We want to add a frameless motor for robot joints to our range. It's a wound stator plus a loose magnet rotor that turns inside it, sold as a kit with no housing, shaft or bearings. The buyers build quadrupeds, exoskeletons and light arms, and they get it through our dealers. Dealers don't give wiring advice, so it has to be hard to plug in wrongly. Plan on 5,000 kits a year.

It has to drop into joints people already machine. The aluminium housing has a 76.10 to 76.15 mm bore with a shoulder open to 73.5 mm. Four 3 mm dowels lie along the bore wall at 90 degrees, centred 38.2 mm from the axis. The hollow shaft is 38 mm and runs true to the bore within 0.1 mm. Keep the whole thing under 26 mm long, not counting leads where they leave, and under 320 g. We'll rate it at 260 W on 48 V: 0.94 N m all day at 2,650 rpm, and 2.68 N m for two seconds at a time. The housing stays below 70 °C and takes the heat. Legs get pushed back by hand, so it should turn over smoothly. The usual drives want three Hall signals 120 electrical degrees apart on 5 V, and a 10k thermistor, and they cut back at 120 °C. The winding must pass a 500 V insulation test to the housing.

I'd like to build a kit for about 70 euros. We're a small motor shop with no winding machine of our own, and three people at the benches, which leaves about an hour of handwork per kit.

## Design

**Between a 38 mm shaft and a 76 mm bore**

The rating is consistent: 0.94 N m at 2,650 rpm (277 rad/s) is 261 W. At the housing even the peak is mild: 2.68 N m at 38 mm radius is 71 N, on about 2,900 mm² of glued seat. The hard part is the radial room. Between shaft and housing I have 19 mm a side for rotor steel, magnets, gap, coils and yoke.

I start at the shaft. A steel ring with a 1.95 mm wall, 0.05 mm of glue and 2 mm magnets bring the rotor to 46 mm. A stator punched at 75.95 mm can sit 0.10 mm off centre in a 76.15 mm housing, and the shaft may add 0.10 mm. A 0.5 mm air gap then keeps 0.3 mm, less the rotor's own error. So the stator bore is 47 mm.

That thin ring settles the pole count. With 28 poles each magnet is 3.8 mm wide, and the ring carries half its flux: 1.9 mm × 1.1 T / 1.95 mm = 1.1 T. Ten poles on twelve teeth would mean simpler winding and fewer magnets, but each would be about 10.6 mm wide and ask 3 T of the same wall. No steel carries that, and a thicker wall would push the bore out into the coils.

For 28 poles, a winding spread over one slot per pole and phase needs 84 slots, 1.8 mm apart at the bore. Steel, insulation and wire don't fit in that. I use 24 teeth with one coil on each. The winding factor is 0.966 × 0.966 = 0.933, and the poles meet the teeth in 168 small steps a turn, so I leave out skew.

**Getting wire past the shoes**

Each tooth ends in a 4.3 mm shoe that gathers flux and holds the coil in. Ready-wound coils can't pass it unless the core is made in several pieces, and then the roundness of the bore depends on how they are joined. I keep the core in one piece and wind in place with a needle through the slot openings, which are 1.25 mm wide after coating. We have no such machine, so winding is either subcontracted or the first thing to buy.

The needle is 0.9 mm wide and sets most of the slot. The coil thickens from one layer at the shoe to four at the yoke, 46 turns in all, and leaves just over 1 mm to its neighbour. Moulded insulators with a 0.5 mm wall would cut that to about 0.7 mm, so I coat the stack with fused epoxy powder, 0.3 mm under the coils. It thins to about 0.18 mm at the steel's corners, which is where the 500 V test will look.

The tooth is 2.5 mm wide for the same reason. At 3 mm it would saturate less, but the gap would shrink to about 0.6 mm. I estimate 1.8 T in the teeth at peak torque and accept the extra current.

The sheets are 0.35 mm M270-35A, 37 to a stack. The field alternates at 14 × 2,650 / 60 = 618 Hz, where 0.2 mm sheet would run cooler, but it needs 65 sheets of dearer strip. The cost aim decides that. At 185,000 sheets a year a progressive die pays, and it cuts bore and outside at one station. Bonding varnish holds the stack without a weld to short sheet to sheet. Four grooves fit the dowels. Each lies over a tooth, whose root gives the flux a way round.

**Turns, current and heat**

Four coils in series make a group, and two groups side by side make a phase, joined in delta. I estimate 92 rpm a volt, or 0.127 N m per ampere rms, so rated torque takes about 7.5 A. Each wire carries 7.5 / √3 / 2 = 2.2 A in 0.475 mm of copper, about 12 A/mm². One path per phase would need copper of 0.67 mm, and a needle too thick for the gap.

A group is 7.2 m of wire and 0.70 ohm cold, so the winding loses 6 × 2.2² × 0.70 = 20 W, and about 28 W at 120 °C. That has to leave through the outer seat, so the coat stops at 73 mm diameter and the rim and seat stay bare. At peak I expect 25.5 A, where an unsaturated core would take 21 A. The copper then warms by about 12 K a second.

**Everything at one end**

Winding each group as one unbroken wire leaves twelve ends and six joints, where separate coils would leave 48 ends. That is what an hour of handwork allows. All links run round the lead end, taped where they pass another phase. The joints sit above the coils as crimped, soldered and taped splices. Three 0.75 mm² silicone leads go to three of them, and three jumpers go on to the joints opposite. Aramid cord is laced round every tooth, and six of its turns also go over links and leads, so a pull ends in the teeth. Silicone beds the red lead where it leaves. The phase plug is a keyed three-pole type for 15 A and 30 A peak. The signal plug has six poles and is also keyed, so neither fits the other's place.

Keys don't help at the drive, where a buyer who wires the mating halves without advice can cross phases or Hall signals. So each kit's box also holds two drive leads, bought ready-wired: one mating half each, with every free end marked for its drive terminal. The signal plug mates only with a board header, so that lead starts from a header on a small board of its own. The model shows the motor without these two leads.

The Hall latches need the magnets' field without the winding's. I make the magnets 16 mm long, so they stand 3 mm out of the stack, and hang three latches at the end of that overhang. Each stands over the slot between two coils of one phase, where their fields cancel. They are 30 degrees apart, which is 60 electrical degrees, and turning the outer two round makes it 120. A PPS tray keyed into two slot openings holds them and their small FR4 board, and keeps the 5 V circuit off the winding. PPS-GF40 stands the heat next to the coils. The thermistor hangs from the same board into a slot.

**Rotor**

The ring is turned from S235 tube, which is cheap and carries flux well enough at 1.1 T, and then nickel plated. A lip stops the magnets at one end. At the other, a collar with 28 notches spaces them, so the pitch needs no jig, though the far ends must be checked for squareness. At peak each magnet's glue holds 2.68 / 28 / 0.021 = 4.6 N.

**Order of work**

Stack and bond the sheets, coat, wind, tape the links, make the joints, lace, then varnish and bake. Tray and sensor board follow, then silicone and plugs. Magnets go in one by one, alternating, under a band while the glue cures. The builder bonds the stator in, fixes the rotor on the shaft and guides it into the bore. Plugs can be replaced. A burnt winding means a new stator.

**Against the brief**

- Housing, dowels and shaft: the bore is met, as the stator's 75.95 to 76.05 mm leaves 0.05 to 0.20 mm, and the 73 mm coat clears the 73.5 mm shoulder. Dowels and shaft are met at nominal sizes only; buyers must still give their tolerances. The 3 mm dowels have 0.1 mm all round, so a dowel that stands further out of place will bind.
- Length: met at 23.6 mm, made up of 3.1 mm of coil in front, 13 mm of steel and 7.5 mm behind. The thickest stack makes it 24.0 mm, against 26 mm.
- Mass: met at about 270 g against 320 g: core 130 g, copper 70 g, rotor 57 g, and small parts.
- 260 W, 0.94 N m at 2,650 rpm: to be tested in a 70 °C housing. The back-EMF takes about 29 of the 48 V; the heat is the open question. Iron loss at 618 Hz must be added to the copper's 28 W, and the winding kept under the drives' 120 °C.
- 2.68 N m for two seconds: to be tested. Saturated teeth make it cost 25.5 A, and the drive must supply that. Two seconds add 24 K, so it must start below 96 °C.
- Smooth turning: to be tested, by measuring cogging torque and drag with the leads open.
- Hall signals on 5 V, and 10k thermistor: met. The 120 degrees are right by layout, but the true switching angles are to be tested.
- 500 V insulation: to be tested on every stator.
- Hard to misconnect: met at the kit's end by two different keyed plugs. At the drive the marks on the two leads in the box show where each wire goes, but a buyer who overlooks them can still cross phases or Hall signals. That stays open until dealers tell us which drives are used, so that the leads can end in matching plugs.
- 70 euros: not costed. Standard sheet, the S235 ring and six joints serve it; the two drive leads add to it.
- An hour of handwork: to be timed. Lacing 24 teeth and placing 28 magnets are the risk; what runs over must go to a subcontractor.

Two more points are unsettled. The leads run at 10 A/mm² at rated load, so they will be warm, and how warm must be measured. The winding is varnished but not potted, so the joint must keep dirt and water out; buyers have yet to confirm that theirs does.

design.py (build123d, millimetres) builds the pieces and their assembly, and ends with product, the parts list, where each made piece names the folder of its shop programs. Its other words: bodies: what moves as one, the first standing still; joins: how the copies of a body hold; joints: a tree, each at 0 in the pose drawn; flexible: thin and springy; cables: drawn only; order: each copy with the way it comes from, and how far; show: about six seconds of the product at work; stands: false if it is held, hung or bolted down; mounted: what a wall, door or bench holds; comes_out: pulls right out; hosted: borne by the machine named in part_of; part_of: the larger machine; in_place: wound, tied or threaded where it sits; yearly: how many are made in a year; spec: the ratings, loads, sizes and flows of such a product; drives: what moves each axis.

FILE: design.py
"""Frameless inner-rotor torque motor, 76 mm: a wound stator of 24 slots and the loose rotor of 28 poles that is sold with it."""

from functools import cache
from itertools import pairwise
from math import atan2, cos, degrees, radians, sin, sqrt, tan

from build123d import *


# In the stator's pieces Z is the motor's axis, 0 the middle of the stack and +Z the lead end; tooth 1 lies on +X.

# Core
OUTER_D = 76  # punched within 0.05, and bonded into a housing bore of 76.10 to 76.15
BORE_D = 47
TEETH, POLES = 24, 28
TOOTH_ANGLE = 360 / TEETH
SHEET, SHEETS = 0.35, 37  # varnish adds 0.3 in all; stacked to 13 +0.4/-0.2, with a sheet more or less as the gauge runs
FACE = SHEET * SHEETS / 2
YOKE_R = 35.6
TOOTH_W = 2.5  # 1.8 T at peak torque
SHOE_W = 4.3
SHOE_TIP_X = 23.95
SHOE_ROOT_X = 24.4
SLOT_CORNER_R = 0.6
PUNCH_CORNER_R = 0.2
GROOVES, GROOVE_R, GROOVE_DEPTH = 4, 1.6, 1.4  # for ISO 2338 pins of 3 mm that key the stack to its housing
GROOVE_X = OUTER_D / 2 - GROOVE_DEPTH + GROOVE_R

# Insulation: fused epoxy powder
SKIN, SKIN_END = 0.3, 0.4  # under the coils, and where it beads on the ends of yoke and shoes
SKIN_D = 73
SKIN_Z = FACE + SKIN_END
SKIN_EDGE_R, SKIN_CORNER_R = 0.3, 0.6  # the melt draws back from the steel's corners, and leaves 0.18 there
SKIN_SETBACK = 0.1  # from the bore
SHOE_BACK_R = 24.6

# Coil: 46 turns of enamelled wire, from one layer at the shoe to four at the yoke
WIRE_D, ENAMEL = 0.5, 0.005  # IEC 60317 wire has 0.475 of copper at this size over its enamel
WIRE_PITCH, WIRE_BEND_R = 0.525, 0.75
ROWS = 18
LAYER_STARTS = (0, 3, 8, 14)  # the row at which each layer begins; over 1 stays free between two coils, for the winder's needle of 0.9
TOP_LAYER = len(LAYER_STARTS) - 1
FIRST_ROW_X = SHOE_BACK_R + WIRE_PITCH / 2
LAST_ROW_X = FIRST_ROW_X + (ROWS - 1) * WIRE_PITCH
WIRE_BOW = 0.05  # the turns bear on the tooth's corners and stand off its flanks
FIRST_LAYER_Y = TOOTH_W / 2 + SKIN + WIRE_BOW + WIRE_D / 2
TOP_LAYER_Y = FIRST_LAYER_Y + TOP_LAYER * WIRE_PITCH
ARCH_Z = FACE - 0.6
REAR_SWELL = 0.04  # for each layer, where the layers cross
CROSSOVER_RISE, CROSSOVER_SWELL = 0.55, 0.25  # where the wire turns back over a layer
COIL_TOP = FACE + 3.2
START_X = LAST_ROW_X + 0.6  # the wire enters a coil behind its last row

# Coil group: four coils in one unbroken wire, as (teeth on from the first, sense of the turns)
GROUP = ((0, 1), (1, -1), (6, -1), (7, 1))
GROUP_TEETH = range(3, TEETH, 4)  # the first tooth of each group
LOW_Z, TAIL_Z, HIGH_Z = FACE + 1.75, FACE + 2.3, FACE + 2.7  # the levels at which the wire passes behind the coils
VALLEY_Y = 3.7  # where it clears a coil's corner
LINK_WALL = 0.25
LINK_R, LINK_Z = 33.9, COIL_TOP + WIRE_D / 2 + LINK_WALL
LINK_WAY = ((LINK_R, 21, LINK_Z), (LINK_R, 30, LINK_Z), (LINK_R, 40, LINK_Z), (LINK_R, 50, LINK_Z), (LINK_R, 59, LINK_Z),
            (35.4, 69, LOW_Z + 0.3), (35.5, 78, LOW_Z), (35.4, 87, LOW_Z))  # radius, angle, level: on the coil ends, then under the next link
TRACK_BEND_R = 8

# Joints and leads: six taped joints, each of one group's finish and another's start; wires of 0.75 mm2 in thin-wall silicone (ISO 6722)
LEAD_D, LEAD_CORE_D = 1.8, 1.2
JOINT_R, JOINT_Z, JOINT_ANGLE = 32.2, FACE + 5, 3  # over a group's first tooth
SPLICE_L, SPLICE_WALL, SOLDER_GAP = 4, 0.3, 0.03
SLEEVE_L, SLEEVE_WALL = 8, 0.25
LEAD_OFFSET = 1.2
# Radius and level of the wires' tracks: through the joints, two inside them, and one outside on the links
LEAD_TRACKS = ((JOINT_R - LEAD_OFFSET, JOINT_Z), (28.9, FACE + 4.2), (27.1, FACE + 3.5), (34.25, FACE + 5.1))
# Each phase's colour, its first joint going backward from the Hall board, and its track there and at the joints that follow
HARNESS = (("red", 0, (0, 1, 2, 0)), ("yellow", 2, (0, 3, 3, 0)), ("black", 1, (0, 1, 1, 0, 1)))
CROSSING_ANGLE, CROSSING = -33, ((28.4, 0, FACE + 5.8), (0.6, -1, 0.25))  # point and direction where the innermost wire steps over its neighbour
LEAD_BEND_R = 6
ANCHOR_L, ANCHOR_WALL = 3.5, 0.6

# Lacing
CORD_D, CORD_THIN, CORD_LAY = 0.85, 0.65, 9.5
CORD_LEG = (34.55, 3.45)
CORD_FRONT = ((*CORD_LEG, -3), (*CORD_LEG, -0.5), (34.55, 3.35, 0.6), (34.8, 2.9, 1.1), (34.95, 1.5, 1.3), (35, 0, 1.4))  # x, y, height over the face
CORD_REAR = ((*CORD_LEG, -3), (*CORD_LEG, -0.6), (34.65, 3.35, 0.35), (35.1, 2.7, 0.8), (35.3, 1.4, 0.8), (35.35, 0, 0.8))
TIE_TOOTH = 3  # on from a group's first; there the cord rises over link and leads
TIE_RISE = ((*CORD_LEG, -3), (*CORD_LEG, 0), (34.65, 3.45, 2))
OVER_LINK = ((34.65, 3.3, 3.7), (34, 2.8, 4.7), (32.6, 2, 5.8))
OVER_OUTER_LEAD = ((35.2, 3.4, 3.8), (35.45, 3.2, 5.4), (34.3, 2.7, 6.4), (32.6, 2, 6.4))
TIE_RETURN = ((32.5, -4.25, 5), (34.3, -4.2, 2.5))  # x, y, depth under the front face
TIE_ANGLE = (TIE_TOOTH - GROUP_TEETH.step) * TOOTH_ANGLE - JOINT_ANGLE

# Hall board, with its latches and carrier; their angles count from the middle latch
BOARD_ANGLE = (GROUP_TEETH[0] - 2.5) * TOOTH_ANGLE
BOARD_R, BOARD_SWEEP, BOARD_T, BOARD_CORNER_R = (23.6, 28.4), 38, 0.8, 0.5
BOARD_Z = FACE + 5.2
# Each latch stands on the slot between a pair of coils, whose fields cancel there. That is 60 electrical degrees apart;
# the outer two are turned round, with their bevelled faces away from the magnets, which makes it 120.
HALL_R = 24.7
HALL_PLACES = ((-2 * TOOTH_ANGLE, 180), (0, 0), (2 * TOOTH_ANGLE, 180))
LATCH_W, LATCH_H, LATCH_T, LATCH_BEVEL, LATCH_Z = 4, 3.15, 1.5, 0.75, FACE + 2  # flat TO-92, which looks at the magnets' overhang
PIN_PITCH, PIN_W, PIN_T, PIN_HOLE, PIN_PROUD = 1.27, 0.45, 0.4, 0.75, 0.8
NTC_R, NTC_ANGLE, NTC_Z = 26.4, -TOOTH_ANGLE, FACE - 2.5  # in a slot, between two phases
NTC_D, NTC_L, NTC_LEAD_D, NTC_HOLE = 1.25, 2.5, 0.45, 0.55
PAD_R, PAD_ANGLES, PAD_HOLE = 25.25, [6.5 + 3.4 * k for k in range(6)], 0.6
SIGNAL_D = 0.8  # 30 AWG in silicone
SIGNAL_COLOURS = ("green", "white", "yellow", "red", "black", "blue")
BEAD_W, BEAD_H, BEAD_END = 2.6, 1.5, 2
CARRIER_R, CARRIER_WALL, CARRIER_FLOOR_Z, CARRIER_PLAY = (23.7, 28), 0.8, FACE + 2.8, 0.05
CARRIER_END = 3  # degrees
KEY_W, KEY_L, KEY_DEPTH, KEY_TIP = 1.2, 1.8, 3, 0.3  # in the slot openings
PEG_D, PEG_R = 1.2, 25.9
DRAFT = 0.5

# Plugs: length, width, height and pitch
MR30 = (13, 13.4, 5.2, 3.5)
JST_GH6 = (5.7, 8.75, 3.3, 1.25)
CUP_D, CUP_L = 2.2, 2.5
BOOT_L, BOOT_WALL = 8, 0.4

# Rotor
AIR_GAP = 0.5
ROTOR_D = BORE_D - 2 * AIR_GAP
ROTOR_BORE = 38  # H7, bonded on the joint's shaft
MAGNET_L, MAGNET_W, MAGNET_T, MAGNET_BEVEL = 16, 3.8, 2, 0.25  # 3 longer than the stack, for the Hall latches
GLUE_LINE = 0.05
RING_D = ROTOR_D - 2 * (MAGNET_T + GLUE_LINE)
LIP_D, LIP_L, LIP_ROOT_R = 44, 1, 0.2
ROTOR_L = MAGNET_L + LIP_L
COLLAR_L, COLLAR_RAMP = 1.5, 35  # the collar is notched, and its teeth space the magnets
NOTCH_W, NOTCH_L, NOTCH_FLOOR_R, NOTCH_CORNER_R = MAGNET_W + 0.08, 3.2, 20.1, 0.8
CHAMFER = 0.4

CLOCK = 18.5
ROTOR_OUT = 130
STAND = Location((0, 0, OUTER_D / 2), (-90, 0, CLOCK))
BOARD_PLACE = STAND * Rot(0, 0, BOARD_ANGLE)
ROTOR_PLACE = STAND * Pos(0, 0, ROTOR_OUT - FACE - LIP_L)
PHASE_PLUG_PLACE = Location((-20, 48, MR30[2] / 2), (0, 0, 130))
HALL_PLUG_PLACE = Location((-22, 31, JST_GH6[2] / 2), (0, 0, 150))


def polar(r, angle, z=0):
    return Vector(r * cos(radians(angle)), r * sin(radians(angle)), z)


def turned(point, teeth):
    """The like point, so many teeth further round."""
    return Vector(point).rotate(Axis.Z, teeth * TOOTH_ANGLE)


def tooth(n, angle=0):
    """The place of tooth n, or of so many degrees past it."""
    return STAND * Rot(0, 0, (n - 1) * TOOTH_ANGLE + angle)


def slot_flanks():
    """Corners of the first slot's two flanks, each from the bore to the yoke."""
    near = [
        Vector(sqrt((BORE_D / 2) ** 2 - (SHOE_W / 2) ** 2), SHOE_W / 2),
        Vector(SHOE_TIP_X, SHOE_W / 2),
        Vector(SHOE_ROOT_X, TOOTH_W / 2),
        Vector(sqrt(YOKE_R**2 - (TOOTH_W / 2) ** 2), TOOTH_W / 2),
    ]
    return near, [turned((p.X, -p.Y), 1) for p in near]


@cache
def core_outline():
    near, far = slot_flanks()
    with BuildSketch() as slot:
        with BuildLine():
            Polyline(*near[::-1], polar(BORE_D / 2 - 1, TOOTH_ANGLE / 2), *far)
            ThreePointArc(far[-1], polar(YOKE_R, TOOTH_ANGLE / 2), near[-1])
        make_face()
        fillet(slot.vertices().sort_by_distance((0, 0, 0))[-2:], SLOT_CORNER_R)
        fillet(slot.vertices().sort_by_distance((0, 0, 0))[3:7], PUNCH_CORNER_R)
    with BuildSketch() as outline:
        Circle(OUTER_D / 2)
        Circle(BORE_D / 2, mode=Mode.SUBTRACT)
        with PolarLocations(0, TEETH):
            add(slot.sketch, mode=Mode.SUBTRACT)
        with PolarLocations(GROOVE_X, GROOVES):
            Circle(GROOVE_R, mode=Mode.SUBTRACT)
    return outline.sketch


def make_lamination():
    outline = core_outline()
    with BuildPart() as sheet:
        extrude(outline, amount=SHEET, dir=(0, 0, 1))
    return sheet.part


def stack():
    """The bonded sheets as one body."""
    outline = Pos(0, 0, -FACE) * core_outline()
    with BuildPart() as core:
        extrude(outline, amount=2 * FACE, dir=(0, 0, 1))
    return core.part


def rounded(left, right, high, r):
    """A round-cornered section that reaches so high each way from the middle of the stack."""
    with BuildSketch() as section, Locations(((left + right) / 2, 0)):
        RectangleRounded(right - left, 2 * high, r)
    return section.sketch


def make_insulation():
    """Lines the slots and covers both end faces; seat, rim and bore are masked and stay bare."""
    upright = Plane.XZ.rotated((0, 0, TOOTH_ANGLE / 2))
    shoe_ring = upright * rounded(BORE_D / 2 + SKIN_SETBACK, SHOE_BACK_R, SKIN_Z, SKIN_EDGE_R)
    shoe_face = Plane.YZ * rounded(-SHOE_W / 2 - SKIN, SHOE_W / 2 + SKIN, SKIN_Z + SKIN_SETBACK, SKIN_CORNER_R)
    tooth_section = Plane.YZ.offset(SHOE_TIP_X) * rounded(-TOOTH_W / 2 - SKIN, TOOTH_W / 2 + SKIN, FACE + SKIN, SKIN_CORNER_R)
    yoke_ring = upright * rounded(YOKE_R - SKIN, SKIN_D / 2, SKIN_Z, SKIN_EDGE_R)
    core = stack()
    with BuildPart() as jacket:
        revolve(shoe_ring, Axis.Z)
        extrude(shoe_face, amount=YOKE_R, mode=Mode.INTERSECT)
        extrude(tooth_section, amount=YOKE_R + SKIN - SHOE_TIP_X)
    with BuildPart() as skin:
        revolve(yoke_ring, Axis.Z)
        with PolarLocations(0, TEETH):
            add(jacket.part)
        add(core, mode=Mode.SUBTRACT)
    return skin.part


def rounded_path(corners):
    """Straights and arcs through corners (point, bend radius)."""
    points = [Vector(p) for p, _ in corners]
    edges, at = [], points[0]
    for before, corner, after, (_, r) in zip(points, points[1:], points[2:], corners[1:]):
        way_in, way_out = (corner - before).normalized(), (after - corner).normalized()
        setback = r * tan(radians(way_in.get_angle(way_out)) / 2)
        edges.append(Edge.make_line(at, corner - way_in * setback))
        at = corner + way_out * setback
        edges.append(Edge.make_tangent_arc(corner - way_in * setback, way_in, at))
    return [*edges, Edge.make_line(at, points[-1])]


def coil_passes():
    """Each pass of the wire through a slot, as (row, side, layer, swell). Turns that stay uncovered swell evenly up to the next layer."""
    passes = []
    for layer, (first, covered) in enumerate(zip(LAYER_STARTS, (*LAYER_STARTS[1:], 0))):
        rows = range(first, ROWS) if layer % 2 else range(ROWS - 1, first - 1, -1)
        new = [(row, side, layer, (row - first) / (covered - first) if row < covered else 0) for row in rows for side in (-1, 1)]
        if layer % 2:  # toward the shoe the wire lifts to turn back
            passes[-1] = (*passes[-1][:3], CROSSOVER_SWELL)
        elif layer:  # at the yoke it climbs a layer within one turn
            passes, new = passes[:-1], new[1:]
        passes += new
    return passes


def on_tooth(n, sense, x, y, z):
    """A point of the coil n teeth on; a coil of the other sense is the mirror image."""
    return turned((x, sense * y, z), n)


def coil_turns(n, sense):
    """Straight through the slots and in half circles over the tooth's ends; the wire moves on a row at the lead end."""
    passes = coil_passes()
    spots = [on_tooth(n, sense, FIRST_ROW_X + row * WIRE_PITCH, side * (FIRST_LAYER_Y + (layer + swell) * WIRE_PITCH), 0) for row, side, layer, swell in passes]
    arches = []
    for (_, side, layer, swell), (_, _, next_layer, next_swell), here, there in zip(passes, passes[1:], spots, spots[1:]):
        rise = CROSSOVER_RISE if next_layer > layer else -min(swell, next_swell) * WIRE_PITCH
        spring = Vector(0, 0, ARCH_Z + layer * REAR_SWELL + rise if side > 0 else -ARCH_Z)
        arches.append(Edge.make_tangent_arc(here + spring, (0, 0, side), there + spring))
    return [*(edge for arch, following in pairwise(arches) for edge in (arch, Edge.make_line(arch @ 1, following @ 0))), arches[-1]]


def entering(coil, z):
    """Corners from level z down behind a coil and into its first turn."""
    corners = ((START_X, z), (START_X, FACE / 2), (LAST_ROW_X, 0), (LAST_ROW_X, -ARCH_Z))
    return [(on_tooth(*coil, x, -FIRST_LAYER_Y, level), WIRE_BEND_R) for x, level in corners]


def leaving(coil, z):
    """Corners from a coil's last turn up to level z."""
    return [(on_tooth(*coil, LAST_ROW_X, TOP_LAYER_Y, level), WIRE_BEND_R) for level in (-ARCH_Z, z)]


def behind(coil, y, z):
    return on_tooth(*coil, START_X, y, z), WIRE_BEND_R


def tail(n, y, z):
    """Corners from the valley between two coil ends, up and along into the joint over tooth n."""
    corners = ((y, TAIL_Z), (y, z), (SPLICE_L / 2, z))
    return [(turned(Vector(JOINT_R, *corner).rotate(Axis.Z, JOINT_ANGLE), n), WIRE_BEND_R) for corner in corners]


def link_path():
    """From the first pair of a group to the second, past four coils of the other phases."""
    way = [(polar(*point), TRACK_BEND_R) for point in LINK_WAY]
    return rounded_path([*leaving(GROUP[1], LINK_Z), *way[:-1], (way[-1][0], 3 * WIRE_BEND_R), *entering(GROUP[2], LOW_Z)])


def coil_group_path():
    first, second, third, last = GROUP
    start_y = -VALLEY_Y - JOINT_R * tan(radians(JOINT_ANGLE))
    start = [*tail(0, start_y, JOINT_Z - WIRE_PITCH / 2)[::-1], behind(first, -VALLEY_Y, TAIL_Z), *entering(first, TAIL_Z)]
    first_bridge = [*leaving(first, LOW_Z), behind(second, VALLEY_Y, LOW_Z), *entering(second, LOW_Z)]
    second_bridge = [*leaving(third, HIGH_Z), behind(third, FIRST_LAYER_Y, HIGH_Z), behind(third, -VALLEY_Y, HIGH_Z), *entering(last, TAIL_Z)]
    finish = [*leaving(last, LOW_Z - WIRE_D), *tail(last[0] + 1, start_y - 3 * WIRE_PITCH, JOINT_Z + WIRE_PITCH / 2)]
    return [*rounded_path(start), *coil_turns(*first), *rounded_path(first_bridge), *coil_turns(*second), *link_path(),
            *coil_turns(*third), *rounded_path(second_bridge), *coil_turns(*last), *rounded_path(finish)]


def make_coil_group():
    path = coil_group_path()
    with BuildPart() as wire:
        with BuildSketch(Plane(path[0] @ 0, z_dir=path[0] % 0)):
            Circle(WIRE_D / 2 + ENAMEL)
        sweep(path=Wire(path))
    return wire.part


def make_link_sleeve():
    # Tape round the link wherever it passes another phase
    path = link_path()[3:2 * len(LINK_WAY) + 1]
    with BuildPart() as sleeve:
        with BuildSketch(Plane(path[0] @ 0, z_dir=path[0] % 0)):
            Circle(WIRE_D / 2 + LINK_WALL)
            Circle(WIRE_D / 2, mode=Mode.SUBTRACT)
        sweep(path=Wire(path))
    return sleeve.part


def wrapped(lead_r, tails_r):
    """The section of a band drawn tight round a lead and the two tails beside it."""
    flank = degrees(atan2(sqrt(LEAD_OFFSET**2 - (lead_r - tails_r) ** 2), lead_r - tails_r))
    lead = [Vector(*LEAD_TRACKS[0]) + polar(lead_r, a) for a in (flank, 180, -flank)]
    tails = [Vector(JOINT_R, JOINT_Z) + polar(tails_r, a) for a in (-flank, 0, flank)]
    with BuildSketch(Plane.XZ) as section:
        with BuildLine():
            ThreePointArc(*lead)
            Line(lead[-1], tails[0])
            ThreePointArc(*tails)
            Line(tails[-1], lead[0])
        make_face()
    return section.sketch


SPLICE_RADII = (LEAD_CORE_D / 2 + SPLICE_WALL, WIRE_PITCH + SPLICE_WALL)


def make_phase_joint():
    # A splice, crimped on the lead's strands, that straddles the two stripped tails and is soldered there
    outside = wrapped(*SPLICE_RADII)
    with BuildPart() as splice:
        extrude(outside, amount=SPLICE_L / 2, both=True)
        with BuildSketch(Plane.XZ), Locations((JOINT_R, JOINT_Z + WIRE_PITCH / 2)):
            Circle(WIRE_D / 2 + SOLDER_GAP)
            Rectangle(WIRE_D + 2 * SOLDER_GAP, LEAD_D, align=(Align.CENTER, Align.MAX))
        extrude(amount=SPLICE_L / 2, both=True, mode=Mode.SUBTRACT)
    return splice.part


def make_joint_sleeve():
    # Tape wrapped round splice, tails and lead, 2 past the bare metal each way; its ends are pinched shut
    inside, outside = wrapped(*SPLICE_RADII), wrapped(*(r + SLEEVE_WALL for r in SPLICE_RADII))
    with BuildPart() as sleeve:
        extrude(outside, amount=SLEEVE_L / 2, both=True)
        extrude(inside, amount=SLEEVE_L / 2, both=True, mode=Mode.SUBTRACT)
    return sleeve.part


def make_lead_anchor():
    # Silicone that beds the red lead on a coil, so that a pull goes into the tooth; it also runs in between the wires
    r, z = LEAD_TRACKS[0]
    half = LEAD_D / 2 + ANCHOR_WALL
    with BuildPart() as anchor:
        with BuildSketch(Plane.XZ.offset(-SLEEVE_L / 2)):
            Polygon((r - half, COIL_TOP + WIRE_D), (r + half, COIL_TOP + WIRE_D), (r + half, z + half), (r - half, z + half), align=None)
            fillet(vertices().group_by(Axis.Y)[-1], LEAD_D / 2)
            with Locations((r, z)):
                Circle(LEAD_D / 2, mode=Mode.SUBTRACT)
        extrude(amount=-ANCHOR_L)
    return anchor.part


def cord_loop(rear):
    """One turn of twisted cord round a tooth: a scallop on the front face, between coil and yoke, and on through the points of the rear half."""
    front = [(x, y, -FACE - h) for x, y, h in CORD_FRONT]
    points = [*rear[len(rear) // 2:], *[(x, -y, z) for x, y, z in front[1:]], *front[-2::-1], *rear[:len(rear) // 2]]
    return Edge.make_spline([Vector(p) for p in points], periodic=True)


def twisted(loop):
    """Oval sections that turn as they go along a loop."""
    steps = round(12 * loop.length / CORD_LAY)
    across, ovals = Vector(1, 0, 0), []
    for k in range(steps + 1):
        t = 0.999 * k / steps  # the ends meet on the lead end without their knot
        way = loop % t
        across = (across - way * across.dot(way)).normalized()
        ovals.append(Plane(loop @ t, x_dir=across, z_dir=way) * SlotOverall(CORD_D, CORD_THIN, rotation=360 * t * loop.length / CORD_LAY))
    return ovals


def lacing_loop():
    half = [(x, y, FACE + h) for x, y, h in CORD_REAR]
    return cord_loop([*half, *[(x, -y, z) for x, y, z in half[-2::-1]]])


def tie_loop(outside, tracks):
    """The turn of the lacing that also goes up outside the link, over so many tracks of leads and back down the next slot"""
    gap = (LEAD_D + CORD_D) / 2
    *outer, (r, z) = LEAD_TRACKS[:tracks]
    over = [(track_r - gap / 4, 1.2 - 0.9 * k, track_z + gap) for k, (track_r, track_z) in enumerate(outer)]
    y, slot = 1.2 - 0.9 * len(outer), -(r - gap) * tan(radians(TOOTH_ANGLE / 2))
    down = [(r - gap / 6, y, z + gap), (r - gap * 0.9, y - 1, z + gap / 2), (r - gap, (y + 2 * slot) / 3, z - gap / 2),
            (r - gap + CORD_THIN / 2, slot, FACE + 0.5), (r - gap + 2, slot - 0.25, FACE / 3)]
    return cord_loop([*[(x, y, FACE + h) for x, y, h in TIE_RISE + outside], *over, *down, *[(x, y, depth - FACE) for x, y, depth in TIE_RETURN]])


def cord(loop):
    ovals = twisted(loop)
    with BuildPart() as turn:
        loft(ovals)
    return turn.part


def make_lacing_cord():
    return cord(lacing_loop())


def make_single_tie():
    return cord(tie_loop(OVER_LINK, 1))


def make_double_tie():
    return cord(tie_loop(OVER_LINK, 2))


def make_triple_tie():
    return cord(tie_loop(OVER_LINK, 3))


def make_outer_tie():
    return cord(tie_loop(OVER_OUTER_LEAD, 2))


def latch_places():
    return [Rot(0, 0, angle) * Location((HALL_R, 0, 0), (0, 0, turn)) for angle, turn in HALL_PLACES]


def latch_pins(place):
    """Supply, ground and output: from the left on the bevelled face with the leads down. The latch hangs with its leads up."""
    return [(place * Pos(0, y, 0)).position for y in (-PIN_PITCH, 0, PIN_PITCH)]


def thermistor_pins():
    return [Vector(NTC_R, y).rotate(Axis.Z, NTC_ANGLE) for y in (-PIN_PITCH / 2, PIN_PITCH / 2)]


def board_outline():
    with BuildSketch() as outline:
        Circle(BOARD_R[1])
        Circle(BOARD_R[0], mode=Mode.SUBTRACT)
        Polygon((0, 0), polar(OUTER_D, -BOARD_SWEEP), polar(OUTER_D, BOARD_SWEEP), align=None, mode=Mode.INTERSECT)
        fillet(vertices(), BOARD_CORNER_R)
        with Locations(*(polar(PEG_R, a) for a in (-BOARD_SWEEP, BOARD_SWEEP))):
            Circle(PEG_D / 2 + CARRIER_PLAY, mode=Mode.SUBTRACT)
    return outline.sketch


def make_hall_board():
    # Its small parts lie on top, away from the winding; latches and thermistor hang below and are soldered on top
    outline = board_outline()
    holes = ((PIN_HOLE, [pin for place in latch_places() for pin in latch_pins(place)]), (NTC_HOLE, thermistor_pins()),
             (PAD_HOLE, [polar(PAD_R, a) for a in PAD_ANGLES]))
    with BuildPart() as board:
        extrude(outline, amount=BOARD_T, dir=(0, 0, 1))
        for d, spots in holes:
            with Locations(*spots):
                Hole(d / 2)
    return board.part


def make_hall_latch():
    # Its bevelled face looks toward -X; it reads the field that runs through that face
    with BuildPart() as latch:
        with BuildSketch(Plane.XY.offset(LATCH_Z)):
            Rectangle(LATCH_T, LATCH_W)
            chamfer(vertices().group_by(Axis.X)[0], LATCH_BEVEL)
        extrude(amount=LATCH_H)
        with BuildSketch(Plane.XY.offset(LATCH_Z + LATCH_H)), GridLocations(0, PIN_PITCH, 1, 3):
            Rectangle(PIN_T, PIN_W)
        extrude(amount=BOARD_Z + BOARD_T + PIN_PROUD - LATCH_Z - LATCH_H)
    return latch.part


def make_thermistor():
    # A glass bead on two sleeved leads, bedded in epoxy between two coils
    fork, top = NTC_Z + NTC_L, BOARD_Z + BOARD_T + PIN_PROUD
    near = (NTC_LEAD_D + CARRIER_PLAY) / 2
    with BuildPart() as bead:
        with Locations((0, 0, NTC_Z)):
            Cylinder(NTC_D / 2, NTC_L, align=(Align.CENTER, Align.CENTER, Align.MIN))
        fillet(bead.edges().filter_by(GeomType.CIRCLE).sort_by(Axis.Z)[0], NTC_LEAD_D)
        for side in (-1, 1):
            corners = ((near, fork - NTC_LEAD_D), (near, fork + 1), (PIN_PITCH / 2, CARRIER_FLOOR_Z), (PIN_PITCH / 2, top))
            path = rounded_path([((0, side * y, z), NTC_D) for y, z in corners])
            with BuildSketch(Plane(path[0] @ 0, z_dir=(0, 0, 1))):
                Circle(NTC_LEAD_D / 2)
            sweep(path=Wire(path))
    return bead.part


def make_hall_carrier():
    """A tray between board and winding. It stands on the shoes, is keyed into two slot openings, and sets each latch on its slot"""
    (inner, outer), wall, floor = CARRIER_R, CARRIER_WALL, CARRIER_FLOOR_Z
    sweep_angle = BOARD_SWEEP + CARRIER_END / 2
    with BuildPart() as carrier:
        with BuildSketch(Plane.XZ.rotated((0, 0, -sweep_angle))):
            Polygon((inner, SKIN_Z), (inner + wall, SKIN_Z), (inner + wall, floor), (outer, floor), (outer, BOARD_Z), (inner, BOARD_Z), align=None)
        revolve(axis=Axis.Z, revolution_arc=2 * sweep_angle)
        with BuildSketch(Plane.XZ.rotated((0, 0, CARRIER_END - sweep_angle))), Locations((inner + wall, floor + wall)):
            Rectangle(outer - inner - 2 * wall, BOARD_Z - floor, align=Align.MIN)
        revolve(axis=Axis.Z, revolution_arc=2 * (sweep_angle - CARRIER_END), mode=Mode.SUBTRACT)
        with BuildSketch(Plane.XY.offset(floor)), PolarLocations(inner + KEY_L / 2 + CARRIER_PLAY, 2, -TOOTH_ANGLE, 2 * TOOTH_ANGLE, endpoint=True):
            Rectangle(KEY_L, KEY_W + 2 * (floor - FACE) * tan(radians(DRAFT)))
        extrude(amount=FACE - KEY_DEPTH - floor, taper=DRAFT)
        chamfer(carrier.edges().group_by(Axis.Z)[0], KEY_TIP)
        with Locations(*(polar(PEG_R, a, BOARD_Z) for a in (-BOARD_SWEEP, BOARD_SWEEP))):
            Cylinder(PEG_D / 2, BOARD_T + KEY_TIP, align=(Align.CENTER, Align.CENTER, Align.MIN))
        chamfer(carrier.edges().group_by(Axis.Z)[-1], KEY_TIP)
        with BuildSketch():
            with Locations(*(Rot(0, 0, a) * Pos(HALL_R + LATCH_T / 2 + CARRIER_PLAY, 0) for a, _ in HALL_PLACES)):
                Rectangle(2 * LATCH_T, LATCH_W + 2 * CARRIER_PLAY, align=(Align.MAX, Align.CENTER))
            with Locations(Rot(0, 0, NTC_ANGLE) * Pos(NTC_R, 0)):
                SlotOverall(PIN_PITCH + 2 * NTC_LEAD_D, NTC_D + 2 * CARRIER_PLAY, rotation=90)
        extrude(amount=BOARD_Z, mode=Mode.SUBTRACT)
    return carrier.part


def make_wire_anchor():
    # A bead of silicone round the signal wires, which keeps pull and bending off their solder
    with BuildPart() as bead:
        with BuildSketch(Plane.XZ.rotated((0, 0, PAD_ANGLES[0] - BEAD_END))), Locations((PAD_R, BEAD_H / 2)):
            Rectangle(BEAD_W, BEAD_H)
            fillet(vertices().group_by(Axis.Y)[-1], BEAD_H / 2)
        revolve(axis=Axis.Z, revolution_arc=PAD_ANGLES[-1] - PAD_ANGLES[0] + 2 * BEAD_END)
        with Locations(*(polar(PAD_R, a, BEAD_H) for a in PAD_ANGLES)):
            Hole(SIGNAL_D / 2)
    return bead.part


def make_phase_plug():
    # MR30: three sockets of 2 mm in a keyed body, with solder cups behind; contacts and body are one solid
    length, width, height, pitch = MR30
    with BuildPart() as plug:
        with BuildSketch(Plane.YZ):
            Rectangle(width, height)
            chamfer(vertices().group_by(Axis.X)[0], height / 4)
            fillet(vertices().group_by(Axis.X)[-1], height / 8)
        extrude(amount=length)
        with BuildSketch(Plane.YZ), GridLocations(pitch, 0, 3, 1):
            Circle(CUP_D / 2)
        extrude(amount=-CUP_L)
        with Locations(Plane.YZ.offset(length)), GridLocations(pitch, 0, 3, 1):
            Hole(1, length / 2)
    return plug.part


def make_cup_sleeve():
    # Shrunk over a solder cup and on along its lead, which it stiffens there
    inside = [(0, CUP_D / 2), (-CUP_L, CUP_D / 2), (-CUP_L - 1, LEAD_D / 2), (-BOOT_L, LEAD_D / 2)]
    with BuildPart() as sleeve:
        with BuildSketch():
            Polygon(*inside, *[(x, r + BOOT_WALL) for x, r in inside[::-1]], align=None)
        revolve(axis=Axis.X)
    return sleeve.part


def make_hall_plug():
    # JST GH, six poles; the latch is a plain block and the contacts are left out
    length, width, height, pitch = JST_GH6
    with BuildPart() as plug:
        with BuildSketch(Plane.YZ):
            Rectangle(width, height)
            with Locations((0, height / 2)):
                Rectangle(width / 2, height / 2)
        extrude(amount=length)
        with BuildSketch(Plane.YZ.offset(length)), GridLocations(pitch, 0, len(PAD_ANGLES), 1):
            Rectangle(pitch / 2, pitch)
        extrude(amount=-length / 2, mode=Mode.SUBTRACT)
    return plug.part


def collar_foot():
    """Where the collar's ramp meets the magnets' seat."""
    return ROTOR_L - COLLAR_L - (LIP_D - RING_D) / 2 / tan(radians(COLLAR_RAMP))


def make_rotor_ring():
    # Carries the magnets' flux; each slides through a notch of the collar, which sets its pitch, and stops on the lip
    bore, seat, lip = ROTOR_BORE / 2, RING_D / 2, LIP_D / 2
    with BuildPart() as ring:
        with BuildSketch(Plane.XZ):
            Polygon((bore, 0), (lip, 0), (lip, LIP_L), (seat, LIP_L), (seat, collar_foot()), (lip, ROTOR_L - COLLAR_L), (lip, ROTOR_L), (bore, ROTOR_L), align=None)
            chamfer(vertices().group_by(Axis.Y)[0] + vertices().group_by(Axis.Y)[-1], CHAMFER)
            fillet(vertices().sort_by_distance((seat, LIP_L))[0], LIP_ROOT_R)
        revolve(axis=Axis.Z)
        with BuildSketch(Plane.XY.offset(ROTOR_L)), PolarLocations(NOTCH_FLOOR_R, POLES, start_angle=90):
            RectangleRounded(NOTCH_W, NOTCH_W, NOTCH_CORNER_R, align=(Align.MIN, Align.CENTER))
        extrude(amount=-NOTCH_L, mode=Mode.SUBTRACT)
    return ring.part


def make_magnet():
    # Magnetised radially; every other one has its north pole outward
    with BuildPart() as magnet:
        with BuildSketch():
            Circle(ROTOR_D / 2)
            Circle(ROTOR_D / 2 - MAGNET_T, mode=Mode.SUBTRACT)
            Rectangle(MAGNET_W, ROTOR_D, align=(Align.CENTER, Align.MIN), mode=Mode.INTERSECT)
        extrude(amount=MAGNET_L)
        chamfer(magnet.edges(), MAGNET_BEVEL)
    return magnet.part


def waypoint(place, point, way):
    """A cable's point and direction, given in the frame of place."""
    at = (place * Pos(point)).position
    return ["stator", at, (place * Pos(Vector(point) + Vector(way))).position - at]


def joint_place(j, angle=0):
    """The place of joint j, counted backward from the one beside the Hall board, or of so many degrees past it."""
    return tooth(GROUP_TEETH[-j], JOINT_ANGLE + angle)


def under_tie(j, track):
    r, z = LEAD_TRACKS[track]
    return waypoint(joint_place(j, TIE_ANGLE), (r, 0, z), (0, -1, 0))


def past_joint(j, track, ys, way=-1):
    r, z = LEAD_TRACKS[track]
    return [waypoint(joint_place(j), (r, way * y, z), (0, way, 0)) for y in ys]


def harness_run(first, tracks):
    """Waypoints from a splice backward through the ties, and past each joint on its track."""
    through = past_joint(first, 0, (SPLICE_L / 2, SLEEVE_L / 2))
    for j, (track, following) in enumerate(pairwise(tracks), first):
        through.append(under_tie(j, track))
        if (track, following) == (2, 0):
            through.append(waypoint(joint_place(j, CROSSING_ANGLE), *CROSSING))
        through += past_joint(j + 1, following, (-SLEEVE_L / 2, SLEEVE_L / 2) if following else (-SLEEVE_L / 2, -SPLICE_L / 2))
    return through


def jumper(colour, first, tracks):
    """From a phase's one joint to the like joint across the stator."""
    return {"d": LEAD_D, "finish": f"{colour} rubber", "through": harness_run(first, tracks[:len(GROUP_TEETH) // 2 + 1])}


def phase_lead(k):
    """From its nearer joint through the silicone or the last tie, up from the coil ends and down to the plug."""
    colour, first, tracks = HARNESS[k]
    if first:
        place, track, way = joint_place(len(GROUP_TEETH) - 1, TIE_ANGLE - TOOTH_ANGLE / 4), tracks[-1], -1
        across = len(GROUP_TEETH) // 2
        through = harness_run(first + across, tracks[across:])
    else:
        place, track, way = joint_place(0) * Pos(0, SLEEVE_L / 2 + ANCHOR_L, 0), 0, 1
        through = past_joint(0, track, (SPLICE_L / 2,), way)
    r, z = LEAD_TRACKS[track]
    for a in map(radians, (0, 45, 90)):
        through.append(waypoint(place, (r, way * LEAD_BEND_R * sin(a), z + LEAD_BEND_R * (1 - cos(a))), (0, way * cos(a), sin(a))))
    through += [waypoint(PHASE_PLUG_PLACE, (x, (k - 1) * MR30[3], 0), (1, 0, 0)) for x in (-BOOT_L, -CUP_L)]
    return {"d": LEAD_D, "finish": f"{colour} rubber", "through": through}


def hall_wire(k):
    """From its hole in the board, over the wires after it, to the plug."""
    through = [waypoint(BOARD_PLACE, polar(PAD_R, PAD_ANGLES[k], BOARD_Z + BOARD_T + h), (0, 0, 1)) for h in (0, BEAD_H + (len(PAD_ANGLES) - k) * SIGNAL_D / 2)]
    through.append(waypoint(HALL_PLUG_PLACE, (0, (k - (len(PAD_ANGLES) - 1) / 2) * JST_GH6[3], 0), (1, 0, 0)))
    return {"d": SIGNAL_D, "finish": f"{SIGNAL_COLOURS[k]} plastic", "through": through}


def tie_tooth(j):
    """The tooth of the tie that follows joint j."""
    return (GROUP_TEETH[-j] + TIE_TOOTH - GROUP_TEETH.step - 1) % TEETH + 1


TIES = {"Single tie": (0,), "Double tie": (1, 5), "Triple tie": (2,), "Outer tie": (3, 4)}  # the joints that they follow
LACED_TEETH = [n for n in range(1, TEETH + 1) if n not in map(tie_tooth, range(len(GROUP_TEETH)))]

if __name__ == "__main__":
    lamination, insulation, coil_group, link_sleeve = make_lamination(), make_insulation(), make_coil_group(), make_link_sleeve()
    lacing, single_tie, double_tie, triple_tie, outer_tie = make_lacing_cord(), make_single_tie(), make_double_tie(), make_triple_tie(), make_outer_tie()
    splice, sleeve, lead_anchor, wire_anchor = make_phase_joint(), make_joint_sleeve(), make_lead_anchor(), make_wire_anchor()
    carrier, hall_board, latch, thermistor = make_hall_carrier(), make_hall_board(), make_hall_latch(), make_thermistor()
    phase_plug, cup_sleeve, hall_plug = make_phase_plug(), make_cup_sleeve(), make_hall_plug()
    rotor_ring, magnet = make_rotor_ring(), make_magnet()
    assembly = Compound(children=[
        *[STAND * Pos(0, 0, k * SHEET - FACE) * lamination for k in range(SHEETS)],  # Lamination
        STAND * insulation,  # Insulation-1
        *[tooth(n) * coil_group for n in GROUP_TEETH],  # Coil group
        *[tooth(n) * link_sleeve for n in GROUP_TEETH],  # Link sleeve
        *[tooth(n, JOINT_ANGLE) * splice for n in GROUP_TEETH],  # Phase joint
        *[tooth(n, JOINT_ANGLE) * sleeve for n in GROUP_TEETH],  # Joint sleeve
        *[tooth(n) * lacing for n in LACED_TEETH],  # Lacing cord
        *[tooth(tie_tooth(j)) * single_tie for j in TIES["Single tie"]],  # Single tie
        *[tooth(tie_tooth(j)) * double_tie for j in TIES["Double tie"]],  # Double tie
        *[tooth(tie_tooth(j)) * triple_tie for j in TIES["Triple tie"]],  # Triple tie
        *[tooth(tie_tooth(j)) * outer_tie for j in TIES["Outer tie"]],  # Outer tie
        joint_place(0) * lead_anchor,  # Lead anchor-1
        BOARD_PLACE * carrier,  # Hall carrier-1
        BOARD_PLACE * Pos(0, 0, BOARD_Z) * hall_board,  # Hall board-1
        *[BOARD_PLACE * place * latch for place in latch_places()],  # Hall latch
        BOARD_PLACE * Rot(0, 0, NTC_ANGLE) * Pos(NTC_R, 0, 0) * thermistor,  # Thermistor-1
        BOARD_PLACE * Pos(0, 0, BOARD_Z + BOARD_T) * wire_anchor,  # Wire anchor-1
        PHASE_PLUG_PLACE * phase_plug,  # Phase plug-1
        *[PHASE_PLUG_PLACE * Pos(0, k * MR30[3], 0) * cup_sleeve for k in (-1, 0, 1)],  # Cup sleeve
        HALL_PLUG_PLACE * hall_plug,  # Hall plug-1
        ROTOR_PLACE * rotor_ring,  # Rotor ring-1
        *[ROTOR_PLACE * Location((0, 0, LIP_L), (0, 0, k * 360 / POLES)) * magnet for k in range(POLES)],  # Magnet
    ])


def copies(piece, count):
    return [f"{piece}-{k + 1}" for k in range(count)]


def group_on(n):
    """The group that has its coil on tooth n."""
    return next(f"Coil group-{k + 1}" for k, first in enumerate(GROUP_TEETH) if (n - first) % TEETH in dict(GROUP))


def from_lead_end(*names):
    return {"put": list(names), "from": [0, 1, 0], "travel": 20}


CENTRE = [0, 0, OUTER_D / 2]
GROUPS, LATCHES = len(GROUP_TEETH), copies("Hall latch", len(HALL_PLACES))
LACING = copies("Lacing cord", len(LACED_TEETH))
TIED_TEETH = {f"{piece}-{k + 1}": tie_tooth(j) for piece, joints in TIES.items() for k, j in enumerate(joints)}

product = {
    "name": "Frameless torque motor, 76 mm: wound stator and loose rotor",
    "yearly": 5000,
    "part_of": "robot joint",
    "stands": False,
    "mounted": copies("Lamination", SHEETS),  # the joint's housing holds, cools and earths the stack
    "pieces": {
        # Fully processed strip to EN 10106; its bonding varnish insulates sheet from sheet
        "Lamination": {"folder": "lamination", "material": "electrical steel M270-35A", "finish": "#a09686 steel"},
        # Bought as powder, laid on the masked stack in an electrostatic bed and fused there
        "Insulation": {"bought": "epoxy resin coating powder for slot insulation, green, class H, 180 C", "material": "resin", "finish": "#7fa35c plastic"},
        # Annealed wire with class 200 enamel, which hardly springs back; it is stripped only at its two ends
        "Coil group": {"folder": "coil_group", "material": "copper", "finish": "#b9592e copper", "flexible": True},
        "Hall carrier": {"folder": "hall_carrier", "material": "PPS-GF40", "finish": "black plastic"},
        "Hall board": {"folder": "hall_board", "material": "FR4", "finish": "green plastic"},
        "Rotor ring": {"folder": "rotor_ring", "material": "mild steel S235", "finish": "nickel steel"},
        # One run of cord, drawn as a loop for each tooth
        **{name: {"bought": "twisted aramid lacing cord 0.8 mm", "material": "fabric", "finish": "#f0dfa4 fabric"} for name in ("Lacing cord", *TIES)},
        "Phase joint": {"bought": "open-barrel tap splice, tinned copper, 1.5 mm2", "material": "copper", "finish": "tin", "grams": 0.1},
        "Joint sleeve": {"bought": "adhesive glass-cloth tape 8 mm, class H", "material": "fabric", "finish": "black fabric"},
        "Link sleeve": {"bought": "adhesive glass-cloth tape 4 mm, class H", "material": "fabric", "finish": "#e8dcb8 fabric"},
        **{name: {"bought": "neutral-cure RTV silicone adhesive, 200 C", "material": "silicone", "finish": "white rubber"}
           for name in ("Lead anchor", "Wire anchor")},
        "Hall latch": {"bought": "Hall latch DRV5013ADELPG, flat TO-92, 5 V, 2.7 mT, 150 C", "material": "epoxy resin", "finish": "black plastic", "grams": 0.1},
        "Thermistor": {"bought": "NTC thermistor 10k, glass bead 1.25 mm, sleeved leads, 250 C", "material": "glass", "finish": "#c98a2a plastic", "grams": 0.03},
        "Phase plug": {"bought": "MR30 plug, 3 poles, 15 A, 30 A peak", "material": "PA6", "finish": "yellow plastic", "grams": 1.5},
        "Cup sleeve": {"bought": "adhesive-lined heat-shrink tube 3/1 x 8, 600 V", "material": "polyolefin", "finish": "black rubber", "flexible": True},
        "Hall plug": {"bought": "JST GHR-06V-S plug, 6 poles, 1 A", "material": "PA6", "finish": "white plastic", "grams": 0.18},
        "Magnet": {"bought": "NdFeB arc magnet N48SH 16 x 3.8 x 2, nickel plated", "material": "NdFeB", "finish": "nickel", "grams": 0.9},
    },
    "bodies": {"stator": copies("Lamination", SHEETS), "rotor": ["Rotor ring-1", *copies("Magnet", POLES)]},
    "joins": [
        *[[f"Lamination-{k}", f"Lamination-{k + 1}", "glue"] for k in range(1, SHEETS)],  # bonding varnish, cured under pressure
        *[["Insulation-1", name, "glue"] for name in copies("Lamination", SHEETS)],  # the epoxy bonds as it fuses
        *[[name, "Insulation-1", "glue"] for name in copies("Coil group", GROUPS)],  # wound tight behind the shoes, then varnished and baked
        *[[name, "Insulation-1", "tie"] for name in LACING],  # round the coated tooth, between coil and yoke
        *[[name, group_on(n), "tie"] for name, n in TIED_TEETH.items()],  # round the coil as well
        *[[f"Phase joint-{k + 1}", group_on(n + end), "solder"] for k, n in enumerate(GROUP_TEETH) for end in (0, -1)],
        *[[f"Joint sleeve-{k + 1}", f"Phase joint-{k + 1}", "glue"] for k in range(GROUPS)],  # the tape's own adhesive
        *[[f"Link sleeve-{k + 1}", f"Coil group-{k + 1}", "glue"] for k in range(GROUPS)],
        ["Lead anchor-1", "Coil group-1", "glue"], ["Wire anchor-1", "Hall board-1", "glue"],
        ["Hall carrier-1", "Insulation-1", "glue"],  # epoxy at its feet and keys; more of it beds the floor on the coil ends
        ["Hall board-1", "Hall carrier-1", "glue"],
        *[[name, "Hall board-1", "solder"] for name in (*LATCHES, "Thermistor-1")],
        *[[name, "Phase plug-1", "glue"] for name in copies("Cup sleeve", 3)],  # the tube's own lining
        *[[name, "Rotor ring-1", "glue"] for name in copies("Magnet", POLES)],
    ],
    # The rotor slides in only once, at fitting; the robot joint's shaft and bearings then stop and carry it, and it turns without end
    "joints": [{"name": "rotor", "type": "turn-slide", "on": "stator", "moves": "rotor", "at": CENTRE, "axis": [0, -1, 0],
                "range": [0, ROTOR_OUT], "hosted": True, "comes_out": True}],
    # 4 x 46 turns in series and 14 pole pairs give about 92 rpm/V, rated torque at 7.5 A and peak torque at 25.5 A; 2650 rpm at 48 V.
    "drives": [{"joint": "rotor.turn", "by": ["Coil group-1", "Rotor ring-1"], "rated": 0.94, "peak": 2.68, "speed": 2650 * 6, "brake": False}],
    # Power: an outside three-phase drive on 24 to 48 V, 7.5 A rated, 25.5 A peak, which has the fuse and the stop circuit.
    #   MR30 plug > three leads > three joints > three jumpers > the three joints opposite: two deltas in parallel, each of three groups,
    #   with teeth A a c C B b a A C c b B twice round from tooth 3. Red feeds the joints over teeth 3 and 15, yellow 7 and 19, black 11 and 23.
    #   About 0.23 ohm between leads, cold. At rated torque a jumper carries 3.8 A, and a group 2.2 A.
    # Signals: 5 V, up to 20 mA from the same drive > JST GH plug > red and black > Hall board; yellow, green and blue go back to its Hall inputs,
    #   and white from the thermistor to its temperature input. The drive cuts back the current from 120 C and stops at 135 C.
    "cables": [*map(phase_lead, range(len(HARNESS))), *(jumper(*phase) for phase in HARNESS), *map(hall_wire, range(len(PAD_ANGLES)))],
    "order": [
        {"put": ["Lamination-1"]},
        *map(from_lead_end, copies("Lamination", SHEETS)[1:]),
        {"put": ["Insulation-1"], "in_place": "poured"},
        # On the teeth, by a needle through the slot openings; pins hold each link clear of the teeth that are still to be wound
        *[{"put": [name], "in_place": "wound"} for name in copies("Coil group", GROUPS)],
        {"put": copies("Link sleeve", GROUPS), "in_place": "wound"},  # each link is lifted, taped and laid down
        from_lead_end(*copies("Phase joint", GROUPS)),  # with their wires crimped in; soldered and taped with the tails lifted clear of the coils
        {"put": copies("Joint sleeve", GROUPS), "in_place": "wound"},
        {"put": [*LACING, *TIED_TEETH], "in_place": "tied"},
        from_lead_end("Hall carrier-1"),  # once the winding's varnish is baked
        {"group": "sensors", "steps": [{"put": ["Hall board-1"]}, {"put": [*LATCHES, "Thermistor-1"], "from": [0, -1, 0], "travel": 20}]},
        from_lead_end("@sensors"),
        {"put": ["Lead anchor-1", "Wire anchor-1"], "in_place": "poured"},
        from_lead_end("Hall plug-1"),
        from_lead_end("Phase plug-1"),
        {"put": copies("Cup sleeve", 3), "from": list(-PHASE_PLUG_PLACE.x_axis.direction), "travel": BOOT_L},  # slid along their leads, and shrunk
        # The magnets go in one by one, north and south in turn, and a band holds them down while the glue cures
        {"group": "rotor", "steps": [{"put": ["Rotor ring-1"]}, from_lead_end(*copies("Magnet", POLES))]},
        from_lead_end("@rotor"),
    ],
    "show": [{"move": {"rotor.slide": ROTOR_OUT}, "seconds": 1.5}, {"move": {"rotor.turn": 360}, "seconds": 3.5, "steady": True},
             {"move": {"rotor.turn": 270}, "seconds": 1.5}],
    "spec": {"grams": 270, "size": [OUTER_D, None, OUTER_D], "volts": 48, "watts": 260},
}
